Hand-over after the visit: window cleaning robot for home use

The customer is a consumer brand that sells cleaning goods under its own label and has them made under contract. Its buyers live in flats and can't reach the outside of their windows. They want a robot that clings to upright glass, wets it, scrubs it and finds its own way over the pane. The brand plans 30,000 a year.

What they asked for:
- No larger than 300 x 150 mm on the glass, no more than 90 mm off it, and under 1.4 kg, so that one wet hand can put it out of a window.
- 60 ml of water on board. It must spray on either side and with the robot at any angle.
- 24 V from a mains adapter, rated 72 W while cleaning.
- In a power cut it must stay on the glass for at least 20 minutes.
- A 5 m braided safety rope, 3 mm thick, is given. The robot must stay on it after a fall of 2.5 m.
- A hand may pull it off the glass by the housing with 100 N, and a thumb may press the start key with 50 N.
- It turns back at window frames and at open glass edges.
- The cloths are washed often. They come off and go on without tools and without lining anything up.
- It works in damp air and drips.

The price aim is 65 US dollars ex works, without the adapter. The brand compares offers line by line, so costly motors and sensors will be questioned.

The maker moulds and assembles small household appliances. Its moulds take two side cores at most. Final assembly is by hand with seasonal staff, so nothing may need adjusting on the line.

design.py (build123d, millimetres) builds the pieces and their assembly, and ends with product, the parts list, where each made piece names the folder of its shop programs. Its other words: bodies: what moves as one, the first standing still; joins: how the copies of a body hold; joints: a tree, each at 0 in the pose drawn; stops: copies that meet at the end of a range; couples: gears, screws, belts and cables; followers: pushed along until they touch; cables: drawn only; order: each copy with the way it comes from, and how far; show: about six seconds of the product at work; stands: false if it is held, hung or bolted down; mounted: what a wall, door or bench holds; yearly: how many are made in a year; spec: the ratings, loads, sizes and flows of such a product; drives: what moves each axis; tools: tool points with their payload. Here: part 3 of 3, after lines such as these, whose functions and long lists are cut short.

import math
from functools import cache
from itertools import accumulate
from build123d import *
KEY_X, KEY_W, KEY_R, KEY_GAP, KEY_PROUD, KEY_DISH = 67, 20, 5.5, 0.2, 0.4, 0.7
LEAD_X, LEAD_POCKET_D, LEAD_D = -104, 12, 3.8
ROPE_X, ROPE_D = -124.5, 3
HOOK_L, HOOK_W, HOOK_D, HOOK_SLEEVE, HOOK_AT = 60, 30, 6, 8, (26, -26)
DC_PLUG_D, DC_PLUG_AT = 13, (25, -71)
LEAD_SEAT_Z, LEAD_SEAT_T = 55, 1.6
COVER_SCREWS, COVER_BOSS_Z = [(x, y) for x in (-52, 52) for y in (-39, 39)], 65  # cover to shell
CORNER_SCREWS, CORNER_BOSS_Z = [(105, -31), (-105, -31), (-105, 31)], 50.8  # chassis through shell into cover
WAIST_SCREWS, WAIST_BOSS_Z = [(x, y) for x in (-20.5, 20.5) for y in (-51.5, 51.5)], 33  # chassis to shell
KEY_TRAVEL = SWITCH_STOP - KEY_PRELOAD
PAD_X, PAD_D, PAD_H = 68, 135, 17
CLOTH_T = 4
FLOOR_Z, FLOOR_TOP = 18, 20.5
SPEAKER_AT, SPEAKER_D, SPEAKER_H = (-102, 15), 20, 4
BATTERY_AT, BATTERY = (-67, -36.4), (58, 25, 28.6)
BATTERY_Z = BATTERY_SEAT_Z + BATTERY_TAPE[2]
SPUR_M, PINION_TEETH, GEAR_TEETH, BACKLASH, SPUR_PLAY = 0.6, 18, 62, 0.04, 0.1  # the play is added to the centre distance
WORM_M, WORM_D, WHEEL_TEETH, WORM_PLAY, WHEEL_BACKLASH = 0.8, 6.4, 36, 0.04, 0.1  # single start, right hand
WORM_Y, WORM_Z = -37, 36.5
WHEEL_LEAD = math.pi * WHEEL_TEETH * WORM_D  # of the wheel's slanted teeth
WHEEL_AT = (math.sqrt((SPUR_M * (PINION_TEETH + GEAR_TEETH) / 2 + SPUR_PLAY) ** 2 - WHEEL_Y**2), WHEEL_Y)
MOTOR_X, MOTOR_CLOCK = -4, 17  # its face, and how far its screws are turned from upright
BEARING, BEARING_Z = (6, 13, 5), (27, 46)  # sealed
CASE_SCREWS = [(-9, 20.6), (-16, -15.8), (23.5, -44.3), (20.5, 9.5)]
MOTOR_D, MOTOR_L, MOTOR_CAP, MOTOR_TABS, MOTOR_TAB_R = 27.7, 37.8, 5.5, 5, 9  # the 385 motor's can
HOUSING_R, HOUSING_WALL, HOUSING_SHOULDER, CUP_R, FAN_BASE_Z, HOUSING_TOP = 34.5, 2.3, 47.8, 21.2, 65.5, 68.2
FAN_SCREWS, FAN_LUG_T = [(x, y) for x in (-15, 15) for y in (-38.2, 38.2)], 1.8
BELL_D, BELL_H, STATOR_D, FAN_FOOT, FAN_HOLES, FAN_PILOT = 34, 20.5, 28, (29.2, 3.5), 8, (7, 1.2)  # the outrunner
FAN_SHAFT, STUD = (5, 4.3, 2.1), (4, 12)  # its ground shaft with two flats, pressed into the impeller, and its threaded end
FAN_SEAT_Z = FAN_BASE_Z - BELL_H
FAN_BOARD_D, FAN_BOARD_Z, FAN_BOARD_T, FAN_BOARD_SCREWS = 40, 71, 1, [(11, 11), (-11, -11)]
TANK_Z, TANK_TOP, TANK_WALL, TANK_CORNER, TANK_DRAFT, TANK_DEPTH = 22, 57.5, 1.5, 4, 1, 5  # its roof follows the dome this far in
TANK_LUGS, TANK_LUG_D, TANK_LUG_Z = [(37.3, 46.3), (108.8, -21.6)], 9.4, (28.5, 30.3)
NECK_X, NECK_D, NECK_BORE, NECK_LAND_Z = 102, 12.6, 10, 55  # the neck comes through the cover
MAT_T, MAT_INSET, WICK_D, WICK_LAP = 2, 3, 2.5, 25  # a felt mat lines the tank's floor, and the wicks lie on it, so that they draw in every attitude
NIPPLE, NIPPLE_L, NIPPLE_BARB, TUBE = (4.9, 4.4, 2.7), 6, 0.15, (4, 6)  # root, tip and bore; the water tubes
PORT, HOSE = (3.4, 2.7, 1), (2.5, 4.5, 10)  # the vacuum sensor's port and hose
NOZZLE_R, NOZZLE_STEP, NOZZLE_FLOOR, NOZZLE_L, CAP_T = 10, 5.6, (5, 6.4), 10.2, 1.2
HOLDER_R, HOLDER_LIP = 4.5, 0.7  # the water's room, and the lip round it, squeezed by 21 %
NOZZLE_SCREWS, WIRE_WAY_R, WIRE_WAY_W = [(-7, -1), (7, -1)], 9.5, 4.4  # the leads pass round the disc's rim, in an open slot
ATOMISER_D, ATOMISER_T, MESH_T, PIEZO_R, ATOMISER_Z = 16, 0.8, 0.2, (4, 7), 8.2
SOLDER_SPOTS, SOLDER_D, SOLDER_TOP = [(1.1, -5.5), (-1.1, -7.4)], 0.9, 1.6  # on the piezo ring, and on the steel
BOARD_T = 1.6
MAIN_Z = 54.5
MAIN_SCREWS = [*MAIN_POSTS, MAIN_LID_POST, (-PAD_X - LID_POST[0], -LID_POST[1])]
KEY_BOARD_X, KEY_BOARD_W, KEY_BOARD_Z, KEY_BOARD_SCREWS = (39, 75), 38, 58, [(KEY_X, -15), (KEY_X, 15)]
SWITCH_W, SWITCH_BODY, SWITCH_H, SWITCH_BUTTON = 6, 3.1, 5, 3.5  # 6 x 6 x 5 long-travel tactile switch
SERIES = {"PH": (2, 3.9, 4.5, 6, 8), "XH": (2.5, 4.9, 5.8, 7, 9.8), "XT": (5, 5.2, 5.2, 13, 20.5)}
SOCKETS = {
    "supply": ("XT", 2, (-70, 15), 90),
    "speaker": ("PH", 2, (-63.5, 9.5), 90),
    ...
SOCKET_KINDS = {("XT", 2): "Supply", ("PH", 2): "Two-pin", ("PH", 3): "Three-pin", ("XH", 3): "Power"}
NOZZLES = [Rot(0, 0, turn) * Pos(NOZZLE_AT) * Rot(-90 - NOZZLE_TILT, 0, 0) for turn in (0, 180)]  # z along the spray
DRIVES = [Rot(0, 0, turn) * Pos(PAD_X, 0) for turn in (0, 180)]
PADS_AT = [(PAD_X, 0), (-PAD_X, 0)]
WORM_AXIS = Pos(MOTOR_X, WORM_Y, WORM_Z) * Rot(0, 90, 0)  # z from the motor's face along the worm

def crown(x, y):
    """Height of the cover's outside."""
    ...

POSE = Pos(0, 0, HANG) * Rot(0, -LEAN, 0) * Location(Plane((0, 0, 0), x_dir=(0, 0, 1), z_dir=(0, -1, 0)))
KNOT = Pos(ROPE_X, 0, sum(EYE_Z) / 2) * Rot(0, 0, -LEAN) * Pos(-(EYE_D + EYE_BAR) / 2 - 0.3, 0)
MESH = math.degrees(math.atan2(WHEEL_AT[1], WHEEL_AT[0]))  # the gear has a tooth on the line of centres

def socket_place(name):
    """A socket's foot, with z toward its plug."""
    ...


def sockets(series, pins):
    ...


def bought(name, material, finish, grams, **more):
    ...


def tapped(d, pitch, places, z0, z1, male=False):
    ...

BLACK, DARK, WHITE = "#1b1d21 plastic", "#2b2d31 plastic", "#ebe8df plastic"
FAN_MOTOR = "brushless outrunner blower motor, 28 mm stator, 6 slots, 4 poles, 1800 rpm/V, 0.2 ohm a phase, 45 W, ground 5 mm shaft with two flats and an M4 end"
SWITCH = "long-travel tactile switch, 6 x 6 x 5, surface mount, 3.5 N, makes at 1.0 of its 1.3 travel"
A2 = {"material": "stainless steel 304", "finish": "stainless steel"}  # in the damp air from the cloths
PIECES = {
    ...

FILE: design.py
    "Fan motor base": bought(FAN_MOTOR, "aluminium 7075", "black anodised", 6.6, threads=tapped(3, 0.5, [(FAN_HOLES, 0), (0, FAN_HOLES), (-FAN_HOLES, 0), (0, -FAN_HOLES)], 0, FAN_FOOT[1])),
    "Fan motor stator": bought(FAN_MOTOR, "copper on silicon steel", "copper", 19.7),
    "Fan motor rotor": bought(FAN_MOTOR, "aluminium and steel", "grey anodised", 20.7, threads=tapped(4, 0.7, [(0, 0)], BELL_H + FAN_SHAFT[1], BELL_H + STUD[1], True)),
    "Impeller washer": {"bought": "ISO7089 M4", **A2},
    "Impeller nut": {"bought": "ISO10511 M4", **A2},
    "Thermal pad": bought("self-adhesive silicone thermal pad 9 x 1, 3 W/m K", "silicone", "#8fa3b8 rubber", 0.15),
    "Hem elastic": bought("round elastic cord 1.5 x 250, closed to a ring", "rubber", "#8b8789 fabric", 0.5, flexible=True),
    "Tank vent": bought("self-adhesive vent patch 8 mm, a membrane on polyester backing, watertight to 0.3 bar", "polyester", WHITE, 0.02),
    "Left tube": bought("silicone tube 4 x 6, 53 long", "silicone", "#dfe8ea rubber", 1, tube=TUBE[1], flexible=True),
    "Right tube": bought("silicone tube 4 x 6, 113 long", "silicone", "#dfe8ea rubber", 2, tube=TUBE[1], flexible=True),
    "Left wick": bought("polyester fibre wick 2.5 x 84, lifts water 150 mm", "felt", "white felt", 0.15, flexible=True),
    "Right wick": bought("polyester fibre wick 2.5 x 143, lifts water 150 mm", "felt", "white felt", 0.25, flexible=True),
    "Pressure tube": bought("silicone tube 2.5 x 4.5, 10 long", "silicone", "#dfe8ea rubber", 0.1, tube=HOSE[1], flexible=True),
    "Atomiser": bought("piezo mesh atomiser disc 16 mm, 110 kHz, 1.5 W, two leads", "stainless steel", "stainless steel", 0.9),
    "Battery": bought("lithium-ion battery pack 14.8 V 1100 mAh with protection and balancing board and thermistor", "lithium cells", "#2f66c4 plastic", 90),
    "Speaker": bought("miniature voice speaker 20 mm, 8 ohm, 0.5 W, with solder pads", "steel", "zinc steel", 2.6),
    "Vacuum sensor": bought("gauge pressure sensor -10 kPa, I2C, 3.3 V, surface mount", "PPS", BLACK, 0.4),
    "Supply socket": bought("Amass XT30PW-M board socket, 15 A", "PA6", "#e8c31a plastic", 1.2),
    "Supply plug": bought("Amass XT30U-F plug, 15 A", "PA6", "#e8c31a plastic", 1),
    "Power socket": bought("JST B3B-XH-A board socket, 3 A", "PA6", WHITE, 0.35),
    "Power plug": bought("JST XHP-3 plug, 3 A", "PA6", WHITE, 0.35),
    "Two-pin socket": bought("JST B2B-PH-K board socket, 2 A", "PA6", WHITE, 0.15),
    "Two-pin plug": bought("JST PHR-2 plug, 2 A", "PA6", WHITE, 0.15),
    "Three-pin socket": bought("JST B3B-PH-K board socket, 2 A", "PA6", WHITE, 0.2),
    "Three-pin plug": bought("JST PHR-3 plug, 2 A", "PA6", WHITE, 0.2),
    "Key switch": bought(SWITCH, "PA6", "black plastic", 0.25),
    "Key switch button": bought(SWITCH, "POM", "grey plastic", 0.03),
    "Strain relief": bought("strain relief bushing, hole 8 x 7.3, round cord 3.8", "PA6", BLACK, 0.54),
    "Rope knot": bought("braided polyester safety rope 3 mm x 5 m, knotted end", "polyester rope", "black fabric", 0.3),
    "Carabiner": bought("oval screw-gate carabiner 60 x 6, 120 kg", "steel", "zinc steel", 30),
    "DC plug": bought("locking DC plug 5.5 x 2.1, 24 V 5 A, moulded on the lead", "PVC and brass", BLACK, 9),
    "Motor screw": bought("socket cap screw ISO 4762 M2.5 x 5 with locking patch", "steel", "zinc steel", 0.45, threads=tapped(2.5, 0.45, [(0, 0)], 0, -5, True)),
    "Disc screw": bought("pan head screw ISO 7045 M3 x 8, A2, with locking patch", "stainless steel 304", "stainless steel", 0.75, threads=tapped(3, 0.5, [(0, 0)], 0, -8, True)),
    "Fan motor screw": bought("pan head screw ISO 7045 M3 x 6 with locking patch", "steel", "zinc steel", 0.65, threads=tapped(3, 0.5, [(0, 0)], 0, -6, True)),
    "Drive screw": {"bought": "TAPPING 2.9x16"},
    **{f"{name} screw": {"bought": "TAPPING 2.9x9.5"} for name in ("Fan", "Tank", "Body")},
    **{f"{name} screw": {"bought": "TAPPING 2.2x6.5"} for name in ("Gear lid", "Nozzle", "Main board", "Fan board", "Key board", "Cover")},
}


def spot(*point, frame=Location()):
    return [round(v, 3) for v in (POSE * frame * Pos(*point)).position]


def way(*direction, frame=Location()):
    return [round(v, 6) for v in ((POSE * frame * Pos(*direction)).position - (POSE * frame).position).normalized()]


def copies(name, count, group=1):
    """The copies of a piece, or those of one of several like groups."""
    return [f"{name}-{(group - 1) * count + k + 1}" for k in range(count)]


def put(names, direction, travel, frame=Location(), **more):
    return {"put": [names] if isinstance(names, str) else names, "from": way(*direction, frame=frame), "travel": travel, **more}


def group(name, first, *steps):
    return {"group": name, "steps": [{"put": [first] if isinstance(first, str) else first}, *steps]}


def parts_in(steps):
    return [name for step in steps for name in (parts_in(step["steps"]) if "group" in step else step["put"]) if name[0] != "@"]


ABOVE, BELOW = (0, 0, 1), (0, 0, -1)
ENDS, SIDES = {1: "upper", 2: "lower"}, {1: "left", 2: "right"}


def nozzle_steps(n):
    frame = NOZZLES[n - 1]
    return [
        group(f"{SIDES[n]} nozzle", f"Nozzle body-{n}", put(f"Nozzle holder-{n}", ABOVE, 10, frame), put(f"Atomiser-{n}", ABOVE, 10, frame),
              put(f"Nozzle cushion-{n}", ABOVE, 10, frame), put(f"Nozzle cap-{n}", ABOVE, 12, frame)),
        put(f"@{SIDES[n]} nozzle", ABOVE, 35, frame),
        put(copies("Nozzle screw", 2, n), BELOW, 12, frame),
    ]


def drive_steps(n):
    frame, (low, high) = DRIVES[n - 1], ([f"Bearing inner ring-{k}", f"Bearing outer ring-{k}"] for k in (2 * n - 1, 2 * n))
    return [
        group(f"{ENDS[n]} motor", [f"Drive motor-{n}", f"Drive motor shaft-{n}"], put(f"Worm-{n}", (1, 0, 0), 15, frame)),
        group(f"{ENDS[n]} wheel", f"Pinion-{n}", put(f"Pinion bush-{2 * n - 1}", BELOW, 8), put(f"Pinion bush-{2 * n}", ABOVE, 8), put(f"Worm wheel-{n}", BELOW, 10)),
        group(f"{ENDS[n]} drive", f"Gear case-{n}",
              put(low, ABOVE, 25), put(f"Pinion pin-{n}", ABOVE, 20),
              put(f"@{ENDS[n]} motor", (-1, 0, 0), 35, frame), put(copies("Motor screw", 2, n), (1, 0, 0), 8, frame),
              put([f"Worm bearing inner ring-{n}", f"Worm bearing outer ring-{n}"], (1, 0, 0), 12, frame), put(f"Worm clip-{n}", ABOVE, 12),
              put(f"@{ENDS[n]} wheel", ABOVE, 20, lead=round(WHEEL_LEAD), at=spot(*WHEEL_AT, WORM_Z, frame=frame)), put(f"Output shaft-{n}", ABOVE, 40), put(f"Cross pin-{n}", (-1, 0, 0), 14, frame * Rot(0, 0, MESH)),
              put(f"Output gear-{n}", ABOVE, 15), put(high, ABOVE, 10),
              put(f"Gear lid-{n}", ABOVE, 20), put(copies("Gear lid screw", len(CASE_SCREWS), n), ABOVE, 10), put(f"Drive gasket-{n}", BELOW, 25)),
        put(f"@{ENDS[n]} drive", ABOVE, 50),
        put(copies("Drive screw", 4, n), ABOVE, 30),
    ]


def pad_steps(n):
    return [
        put(f"Rotary seal-{n}", BELOW, 12), put(f"Drive disc-{n}", BELOW, 20), put(f"Disc screw-{n}", BELOW, 15),
        group(f"{ENDS[n]} mop", f"Pad ring-{n}", put(f"Cloth-{n}", BELOW, 20), {"put": [f"Hem elastic-{n}"], "in_place": "threaded"}),
        put(f"@{ENDS[n]} mop", BELOW, 20),
    ]


PLUGS = [(f"{kind} socket-{k + 1}", f"{kind} plug-{k + 1}") for size, kind in SOCKET_KINDS.items() for k in range(len(sockets(*size)))]
ON_THE_FLOOR = ["Carabiner-1", "DC plug-1"]
ORDER = [
    {"put": ["Chassis-1"]},
    *nozzle_steps(1), *nozzle_steps(2),
    group("tank", "Tank floor-1", put("Tank mat-1", ABOVE, 5), put("Tank-1", ABOVE, 10), put(["Tank vent-1", "Neck gasket-1"], ABOVE, 15)),
    put("@tank", ABOVE, 45), put(copies("Tank screw", len(TANK_LUGS)), ABOVE, 45),
    *({"put": [f"{side} {name}-1"], "in_place": "threaded"} for side in ("Right", "Left") for name in ("wick", "tube")),
    put("Speaker-1", ABOVE, 20), put("Plenum gasket-1", ABOVE, 35), put("Plenum lid-1", ABOVE, 45),
    *drive_steps(1), *drive_steps(2),
    group("impeller", "Impeller-1", put("Impeller front-1", BELOW, 10)),
    group("fan", "Fan housing-1",
          put(["Fan motor base-1", "Fan motor stator-1", "Fan motor rotor-1"], BELOW, 40), put(copies("Fan motor screw", 4), ABOVE, 10),
          put("@impeller", BELOW, 20), put("Impeller washer-1", BELOW, 15), put("Impeller nut-1", BELOW, 15),
          put("Thermal pad-1", ABOVE, 10), put("Fan board-1", ABOVE, 10), put(copies("Fan board screw", len(FAN_BOARD_SCREWS)), ABOVE, 10)),
    put("@fan", ABOVE, 45), put(copies("Fan screw", len(FAN_SCREWS)), ABOVE, 45),
    group("battery", "Battery-1", put("Battery tape-1", BELOW, 5), put("Battery pad-1", ABOVE, 10)),
    put("@battery", ABOVE, 40),
    group("controller", "Main board-1", put([socket for socket, _ in PLUGS], ABOVE, 10), put("Vacuum sensor-1", BELOW, 10), put("Pressure tube-1", BELOW, 10)),
    put("@controller", ABOVE, 30), put(copies("Main board screw", len(MAIN_SCREWS)), ABOVE, 15),
    # The supply's and the key's plug hang on the top, which lies beside the chassis while they go in
    put([plug for _, plug in PLUGS[1:]], ABOVE, 15), put("Supply plug-1", ABOVE, 8, socket_place("supply")),
    group("key board", "Key board-1", put(["Key switch-1", "Key switch button-1"], ABOVE, 8)),
    group("top", "Cover-1",
          put(["Key-1", "Light guide-1"], BELOW, 25), put("@key board", BELOW, 15), put(copies("Key board screw", len(KEY_BOARD_SCREWS)), BELOW, 12),
          put("Strain relief-1", ABOVE, 20), put("Shell-1", BELOW, 35), put(copies("Cover screw", len(COVER_SCREWS)), BELOW, 45)),
    put("@top", ABOVE, 55), put(copies("Body screw", len(CORNER_SCREWS + WAIST_SCREWS)), BELOW, 45),
    put("Fill plug-1", ABOVE, 15), {"put": ["Rope knot-1"], "in_place": "tied"},
    *pad_steps(1), *pad_steps(2),
    {"put": ON_THE_FLOOR, "from": [0, 0, 1], "travel": 20},
]

TURNING = {
    **{f"{end} pad": [f"{name}-{n}" for name in ("Cloth", "Hem elastic", "Pad ring", "Drive disc", "Disc screw", "Output shaft", "Cross pin", "Output gear")] + copies("Bearing inner ring", 2, n) for n, end in ENDS.items()},
    **{f"{end} pinion": [f"Pinion-{n}", f"Worm wheel-{n}", *copies("Pinion bush", 2, n)] for n, end in ENDS.items()},
    **{f"{end} worm": [f"{name}-{n}" for name in ("Worm", "Drive motor shaft", "Worm bearing inner ring", "Worm clip")] for n, end in ENDS.items()},
    "fan": ["Fan motor rotor-1", "Impeller-1", "Impeller front-1", "Impeller washer-1", "Impeller nut-1"],
    "key": ["Key-1"],
    "switch": ["Key switch button-1"],
}


def cable(d, colour, corners):
    """A cable along corners of the robot's frame, each rounded to a little over three diameters."""
    corners = [Vector(c) for c in corners]
    ways = [(b - a).normalized() for a, b in zip(corners, corners[1:])]
    stops = [(corners[0], ways[0])]
    for corner, u, v in zip(corners[1:], ways, ways[1:]):
        back = 3.1 * d * math.tan(math.radians(u.get_angle(v)) / 2)
        stops += [(corner - u * back, u), (corner + v * back, v)]
    stops.append((corners[-1], ways[-1]))
    return {"d": d, "finish": f"{colour} rubber", "through": [["housing", spot(*p), way(*v)] for p, v in stops]}


def pins(socket, rise=0):
    """Where the cores leave a socket's plug, or a point this far beyond."""
    series, count, *_ = SOCKETS[socket]
    return [(socket_place(socket) * Pos((k - (count - 1) / 2) * SERIES[series][0], 0, SERIES[series][4] + rise)).position for k in range(count)]


def lead(socket, d, colours, rise, corners, ends):
    """Cores that rise from a plug, run side by side along corners, and part to their ends."""
    middle = (socket_place(socket) * Pos(0, 0, SERIES[SOCKETS[socket][0]][4])).position
    return [cable(d, colour, [pin, top, *(Vector(c) + pin - middle for c in corners), *end]) for colour, pin, top, end in zip(colours, pins(socket), pins(socket, rise), ends)]


def motor_ends(n, z):
    """From above onto a drive motor's two terminals."""
    tabs = [(DRIVES[n - 1] * WORM_AXIS * Rot(0, 0, MOTOR_CLOCK) * Pos(r - 0.2, 0, -MOTOR_L - MOTOR_TABS + 1)).position for r in (-MOTOR_TAB_R, MOTOR_TAB_R)]
    return sorted(([(tab.X, tab.Y - math.copysign(3, tab.Y), z), tab] for tab in tabs), key=lambda end: end[1].Y)


def atomiser_ends(n):
    """Down beside the fan, along the nozzle's slot, and round the disc's rim onto the two solder spots."""
    at, z = lambda *point: (NOZZLES[n - 1] * Pos(*point)).position, ATOMISER_Z + SOLDER_TOP - 0.4
    return [[(*tuple(at(x, -WIRE_WAY_R, -14))[:2], 60 + (x if n == 1 else -x)), at(x, -WIRE_WAY_R, -14), at(x, -WIRE_WAY_R, z), at(x, y, z)] for x, y in SOLDER_SPOTS]


def hanging(line, points, end):
    y = line["through"][-1][1][1]
    return {**line, "through": line["through"] + [["upper pad", [x, y, z], [0, 0, -1]] for x, z in points] + [["upper pad", list(end), [-1, 0, 0]]]}


# Leads inside the housing; those of supply and key lie in loops, so that the top lifts off
WIRE, FINE_WIRE, CORE = 1.2, 0.6, 1.5
ARCH_Z = MAIN_Z + BOARD_T + SERIES["PH"][4] + 4.2  # where the leads turn over
RISE, PAIR, TRIPLE = 4.2, ("red", "black"), ("red", "black", "yellow")
FAN_ARCH_Z = FAN_BOARD_Z + FAN_BOARD_T + 3.2
FAN_PADS = [(-16, SOCKETS["fan"][2][1] + y) for y in (-2.2, 0, 2.2)]
PHASE_PADS = [tuple((Rot(0, 0, -45) * Pos(16, y)).position)[:2] for y in (-2.2, 0, 2.2)]
KEY_PADS = [(KEY_BOARD_X[0] + 3, 10 + y) for y in (-2.2, 0, 2.2)]
SHEATH_Z = LEAD_SEAT_Z - 9

CABLES = [
    *lead("upper motor", WIRE, PAIR, RISE, [(-19, -24, ARCH_Z)], motor_ends(1, 60)),
    *lead("lower motor", WIRE, PAIR, RISE, [], motor_ends(2, ARCH_Z)),
    *lead("left nozzle", FINE_WIRE, PAIR, RISE, [(-15, 32, ARCH_Z)], atomiser_ends(1)),
    *lead("right nozzle", FINE_WIRE, PAIR, RISE, [(-17, -32, ARCH_Z - 2)], atomiser_ends(2)),
    *lead("fan", 1, TRIPLE, FAN_ARCH_Z - pins("fan")[0].Z, [], [[(x, y, FAN_ARCH_Z), (x, y, FAN_BOARD_Z + FAN_BOARD_T)] for x, y in FAN_PADS]),
    *(cable(0.9, colour, [(Rot(0, 0, -45) * Pos(12.2, y, FAN_BASE_Z - FAN_FOOT[1] - 0.4)).position, (*pad, FAN_BOARD_Z)]) for colour, y, pad in zip(TRIPLE, (-1, 0, 1), PHASE_PADS)),
    *lead("key", 1, ("green", "black", "white"), RISE, [(-17, 25, ARCH_Z), (17, 25, ARCH_Z), (28, 25, 60.5), (64, 25, 60.5), (64, 25, 67), (54, 25, 67)], [[(x, y, 67), (x, y, KEY_BOARD_Z + BOARD_T)] for x, y in KEY_PADS]),
    *lead("battery", WIRE, TRIPLE, RISE, [], [[(p.X, p.Y - 7.6, p.Z), (p.X, p.Y - 7.6, BATTERY_Z + BATTERY[2])] for p in pins("battery", RISE)]),
    *lead("speaker", FINE_WIRE, PAIR, 3, [(-90, 7, 62)], [[(SPEAKER_AT[0] + x, SPEAKER_AT[1] - 6.3, z) for z in (57.5 - x, FLOOR_TOP + 3.1)] for x in (1, -1)]),
    *(cable(CORE, colour, [pin, (-102, pin.Y, pin.Z), (-102, pin.Y, 31), (x, pin.Y, 31), (x, -20, 31), (x, -20, 41), (LEAD_X + side, 0, 41), (LEAD_X + side, 0, SHEATH_Z)])
      for colour, pin, x, side in zip(PAIR, pins("supply"), (-112, -114), (0.85, -0.85))),
    hanging(cable(LEAD_D, "black", [(LEAD_X, 0, SHEATH_Z), (LEAD_X, 0, 72), (LEAD_X - 26, 3, 71)]), [(48, 170), (39, 100), (45, 30)], (*DC_PLUG_AT, DC_PLUG_D / 2)),
    hanging(cable(ROPE_D, "black", [(KNOT * Pos(x, 0, 0.5)).position for x in (-8, -30)]), [(47, 140), (48, 26)], (*HOOK_AT, HOOK_SLEEVE / 2)),
    cable(ROPE_D - 0.5, "black", [(KNOT * Pos(x, y, 2.8)).position for x, y in ((-8, -1), (-31, -1.5))]),  # the knot's tail
]

product = {
    "name": "Twin-pad window cleaning robot",
    "yearly": 30000,
    "pieces": PIECES,
    "bodies": {**TURNING, "housing": [name for name in parts_in(ORDER) if not any(name in others for others in (*TURNING.values(), ON_THE_FLOOR))]},
    "stands": False,
    "mounted": ["Cloth-1"],  # held by suction, 30 N a pad
    "joins": [
        *([f"{a}-{n}", f"{b}-{n}", how] for n in ENDS for a, b, how in (
            ("Hem elastic", "Cloth", "sew"), ("Pad ring", "Drive disc", "snap"), ("Worm", "Drive motor shaft", "press"), ("Worm wheel", "Pinion", "press"),
            ("Worm bearing outer ring", "Gear case", "press"), ("Worm bearing inner ring", "Worm", "press"), ("Worm clip", "Worm", "snap"),
            ("Pinion pin", "Gear case", "press"), ("Pinion pin", "Gear lid", "press"), ("Cross pin", "Output shaft", "press"), ("Nozzle cap", "Nozzle body", "snap"))),
        *([f"Bearing inner ring-{2 * n - k}", f"Output shaft-{n}", "press"] for n in ENDS for k in (1, 0)),
        *([f"Bearing outer ring-{2 * n - k}", f"{seat}-{n}", "press"] for n in ENDS for k, seat in ((1, "Gear case"), (0, "Gear lid"))),
        *([bush, f"Pinion-{n}", "press"] for n in ENDS for bush in copies("Pinion bush", 2, n)),
        *([f"Rotary seal-{n}", "Chassis-1", "glue"] for n in ENDS),
        *([socket, "Main board-1", "solder"] for socket, _ in PLUGS),
        *([plug, socket, "press"] for socket, plug in PLUGS),
        ["Vacuum sensor-1", "Main board-1", "solder"], ["Key switch-1", "Key board-1", "solder"],
        ["Impeller front-1", "Impeller-1", "weld"], ["Impeller-1", "Fan motor rotor-1", "press"], ["Thermal pad-1", "Fan housing-1", "glue"],
        ["Tank floor-1", "Tank-1", "weld"], ["Tank mat-1", "Tank floor-1", "glue"], ["Tank vent-1", "Tank-1", "glue"],
        ["Light guide-1", "Cover-1", "press"], ["Fill plug-1", "Tank-1", "press"], ["Fill plug-1", "Cover-1", "press"], ["Strain relief-1", "Cover-1", "snap"],
        *([f"{side} tube-1", end, "press"] for n, side in enumerate(("Left", "Right"), 1) for end in ("Tank-1", f"Nozzle body-{n}")),
        ["Left wick-1", "Nozzle body-1", "press"], ["Right wick-1", "Nozzle body-2", "press"],
        ["Pressure tube-1", "Plenum lid-1", "press"], ["Pressure tube-1", "Vacuum sensor-1", "press"],
        ["Battery tape-1", "Chassis-1", "glue"], ["Battery tape-1", "Battery-1", "glue"], ["Battery pad-1", "Battery-1", "glue"], ["Speaker-1", "Chassis-1", "glue"],
        ["Rope knot-1", "Chassis-1", "linked"],
    ],
    "joints": [
        {"name": "upper pad", "type": "hinge", "on": "upper pad", "moves": "housing", "at": spot(*PADS_AT[0], BEARING_Z[0]), "axis": way(*BELOW)},
        {"name": "lower pad", "type": "hinge", "on": "housing", "moves": "lower pad", "at": spot(*PADS_AT[1], BEARING_Z[0]), "axis": way(*ABOVE)},
        {"name": "fan", "type": "hinge", "on": "housing", "moves": "fan", "at": spot(0, 0, FAN_SEAT_Z), "axis": way(*ABOVE)},
        *({"name": f"{end} pinion", "type": "hinge", "on": "housing", "moves": f"{end} pinion", "at": spot(*WHEEL_AT, WORM_Z, frame=DRIVES[n - 1]), "axis": way(*ABOVE)} for n, end in ENDS.items()),
        *({"name": f"{end} worm", "type": "hinge", "on": "housing", "moves": f"{end} worm", "at": spot(0, 0, 0, frame=DRIVES[n - 1] * WORM_AXIS), "axis": way(*ABOVE, frame=DRIVES[n - 1] * WORM_AXIS)}
          for n, end in ENDS.items()),
        *({"name": name, "type": "slide", "on": "housing", "moves": name, "at": spot(KEY_X, 0, z), "axis": way(*BELOW), "range": [0, KEY_TRAVEL]}
          for name, z in (("key", crown(KEY_X, 0)), ("switch", KEY_BOARD_Z + BOARD_T + SWITCH_BODY))),
    ],
    "followers": [{"joint": "switch", "between": ["Key switch button-1", "Key-1"], "toward": -1}],  # the switch's own spring returns the key
    "stops": [{"joint": "key", "at": 0, "between": ["Key-1", "Cover-1"]}, {"joint": "key", "at": KEY_TRAVEL, "between": ["Key-1", "Key board-1"]}],
    # Power runs from worm to pinion to pad; the couples count the turns from the pad backward
    "couples": [
        *({"follows": f"{end} pinion", "drive": f"{end} pad", "ratio": -GEAR_TEETH / PINION_TEETH, "between": [f"Pinion-{n}", f"Output gear-{n}"]} for n, end in ENDS.items()),
        *({"follows": f"{end} worm", "drive": f"{end} pinion", "ratio": -WHEEL_TEETH, "between": [f"Worm-{n}", f"Worm wheel-{n}"]} for n, end in ENDS.items()),
    ],
    # Pads: through 124:1 at 57 %, 15 mN m (0.75 A) give 1 N m at 65 rpm, and the bridge's 1.65 A give 2.5 N m; 70 rpm under light load.
    # The case is packed with 3 g of silicone-free PTFE grease. The wheel's teeth bear 21 N and 14 MPa, at the limit 52 N and 35 MPa.
    # The worm's 7 degree lead and the shorted motor hold the pad that rests.
    # Fan: 5.3 mN m an ampere, 3 A in the winding and 3.6 A at the driver's limit; 24000 rpm give 3200 Pa.
    "drives": [
        *({"joint": f"{end} pad", "by": [f"Drive motor-{n}", f"Drive motor shaft-{n}"], "rated": 1.0, "peak": 2.5, "speed": 420} for n, end in ENDS.items()),
        {"joint": "fan", "by": ["Fan motor stator-1", "Fan motor rotor-1"], "rated": 0.016, "peak": 0.019, "speed": 144000},
    ],
    "tools": [{"on": "Cloth-2", "at": spot(*PADS_AT[1], 0), "payload_kg": 0.06}],
    # Mains rail: 24 V from a 4 A adapter, through a 15 A plug, a 5 A fuse, a shunt and a MOSFET that opens under 19 V. Walking takes 3 A (72 W); with fan and both
    # pads at their rating it would be 3.7 A. At 3.0 A a comparator on the shunt turns the pads' bridges down, so that a push on a frame never robs the fan.
    # Battery rail: 14.8 V, 16 Wh, through a MOSFET latch and a diode. The key wakes it, the controller holds it while the fan runs, and a long press lets it go.
    # In a power cut only the fan runs, at 20400 rpm and 2300 Pa down to 13.2 V: 43 N on a weight of 13 N, at 27 W for 30 minutes, on 85 % of the pack.
    # A CN3704 charges it at 0.3 A to 16.8 V and then stops; the thermistor, or the controller while it cleans, holds it off. A step-down converter gives 3.3 V 2 A.
    # Pad motors (1.65 A at the driver's limit): a DRV8870 bridge each, with a shunt that senses a frame; two-core leads on 2 A plugs.
    # Fan motor (2 A from the rail, on a 3 A plug): an 8 A DRV8316 and its own controller on the fan board, sensorless at 800 Hz; three phase wires; supply and speed by a three-core lead.
    # Atomisers: a DRV8870 bridge and a coil each, at 110 kHz; speaker: a transistor; key and light: a three-core lead; two-core leads otherwise.
    # Vacuum sensor and gyro sit on the main board. A short press of the key stops both pads and the spray; the fan runs on, or the robot would fall.
    "cables": CABLES,
    "order": ORDER,
    "show": [
        {"move": {"key": KEY_TRAVEL}, "seconds": 0.3},
        {"move": {"key": 0, "fan": 720}, "light": True, "seconds": 0.7},
        {"move": {"upper pad": 35, "lower pad": 360, "fan": 2880}, "seconds": 1.5},
        {"move": {"upper pad": -15, "lower pad": -180, "fan": 5760}, "seconds": 2},
        {"move": {"upper pad": 0, "lower pad": 360, "fan": 7920}, "seconds": 1.5},
    ],
    "spec": {"grams": 1250, "volts": 24, "watts": 72,
             "loads": [{"on": "Key-1", "newtons": 50, "way": way(*BELOW)}, {"on": "Cover-1", "newtons": 100, "way": way(*ABOVE)}],  # a thumb, and a hand that pulls it off the glass
             "flows": [{"of": "air", "bar": 0.032, "in": spot(PAD_X, 12, CLOTH_T + 4), "out": spot(6, 27, HOUSING_SHOULDER - 1), "bore": 2},
                       *({"of": "water", "bar": 0.02, "in": spot(NECK_X, 0, TANK_TOP - 8), "out": spot((HOLDER_R + WICK_D / 2) / 2, 0, NOZZLE_FLOOR[1] + 1, frame=nozzle), "bore": 0.8} for nozzle in NOZZLES)]},
}
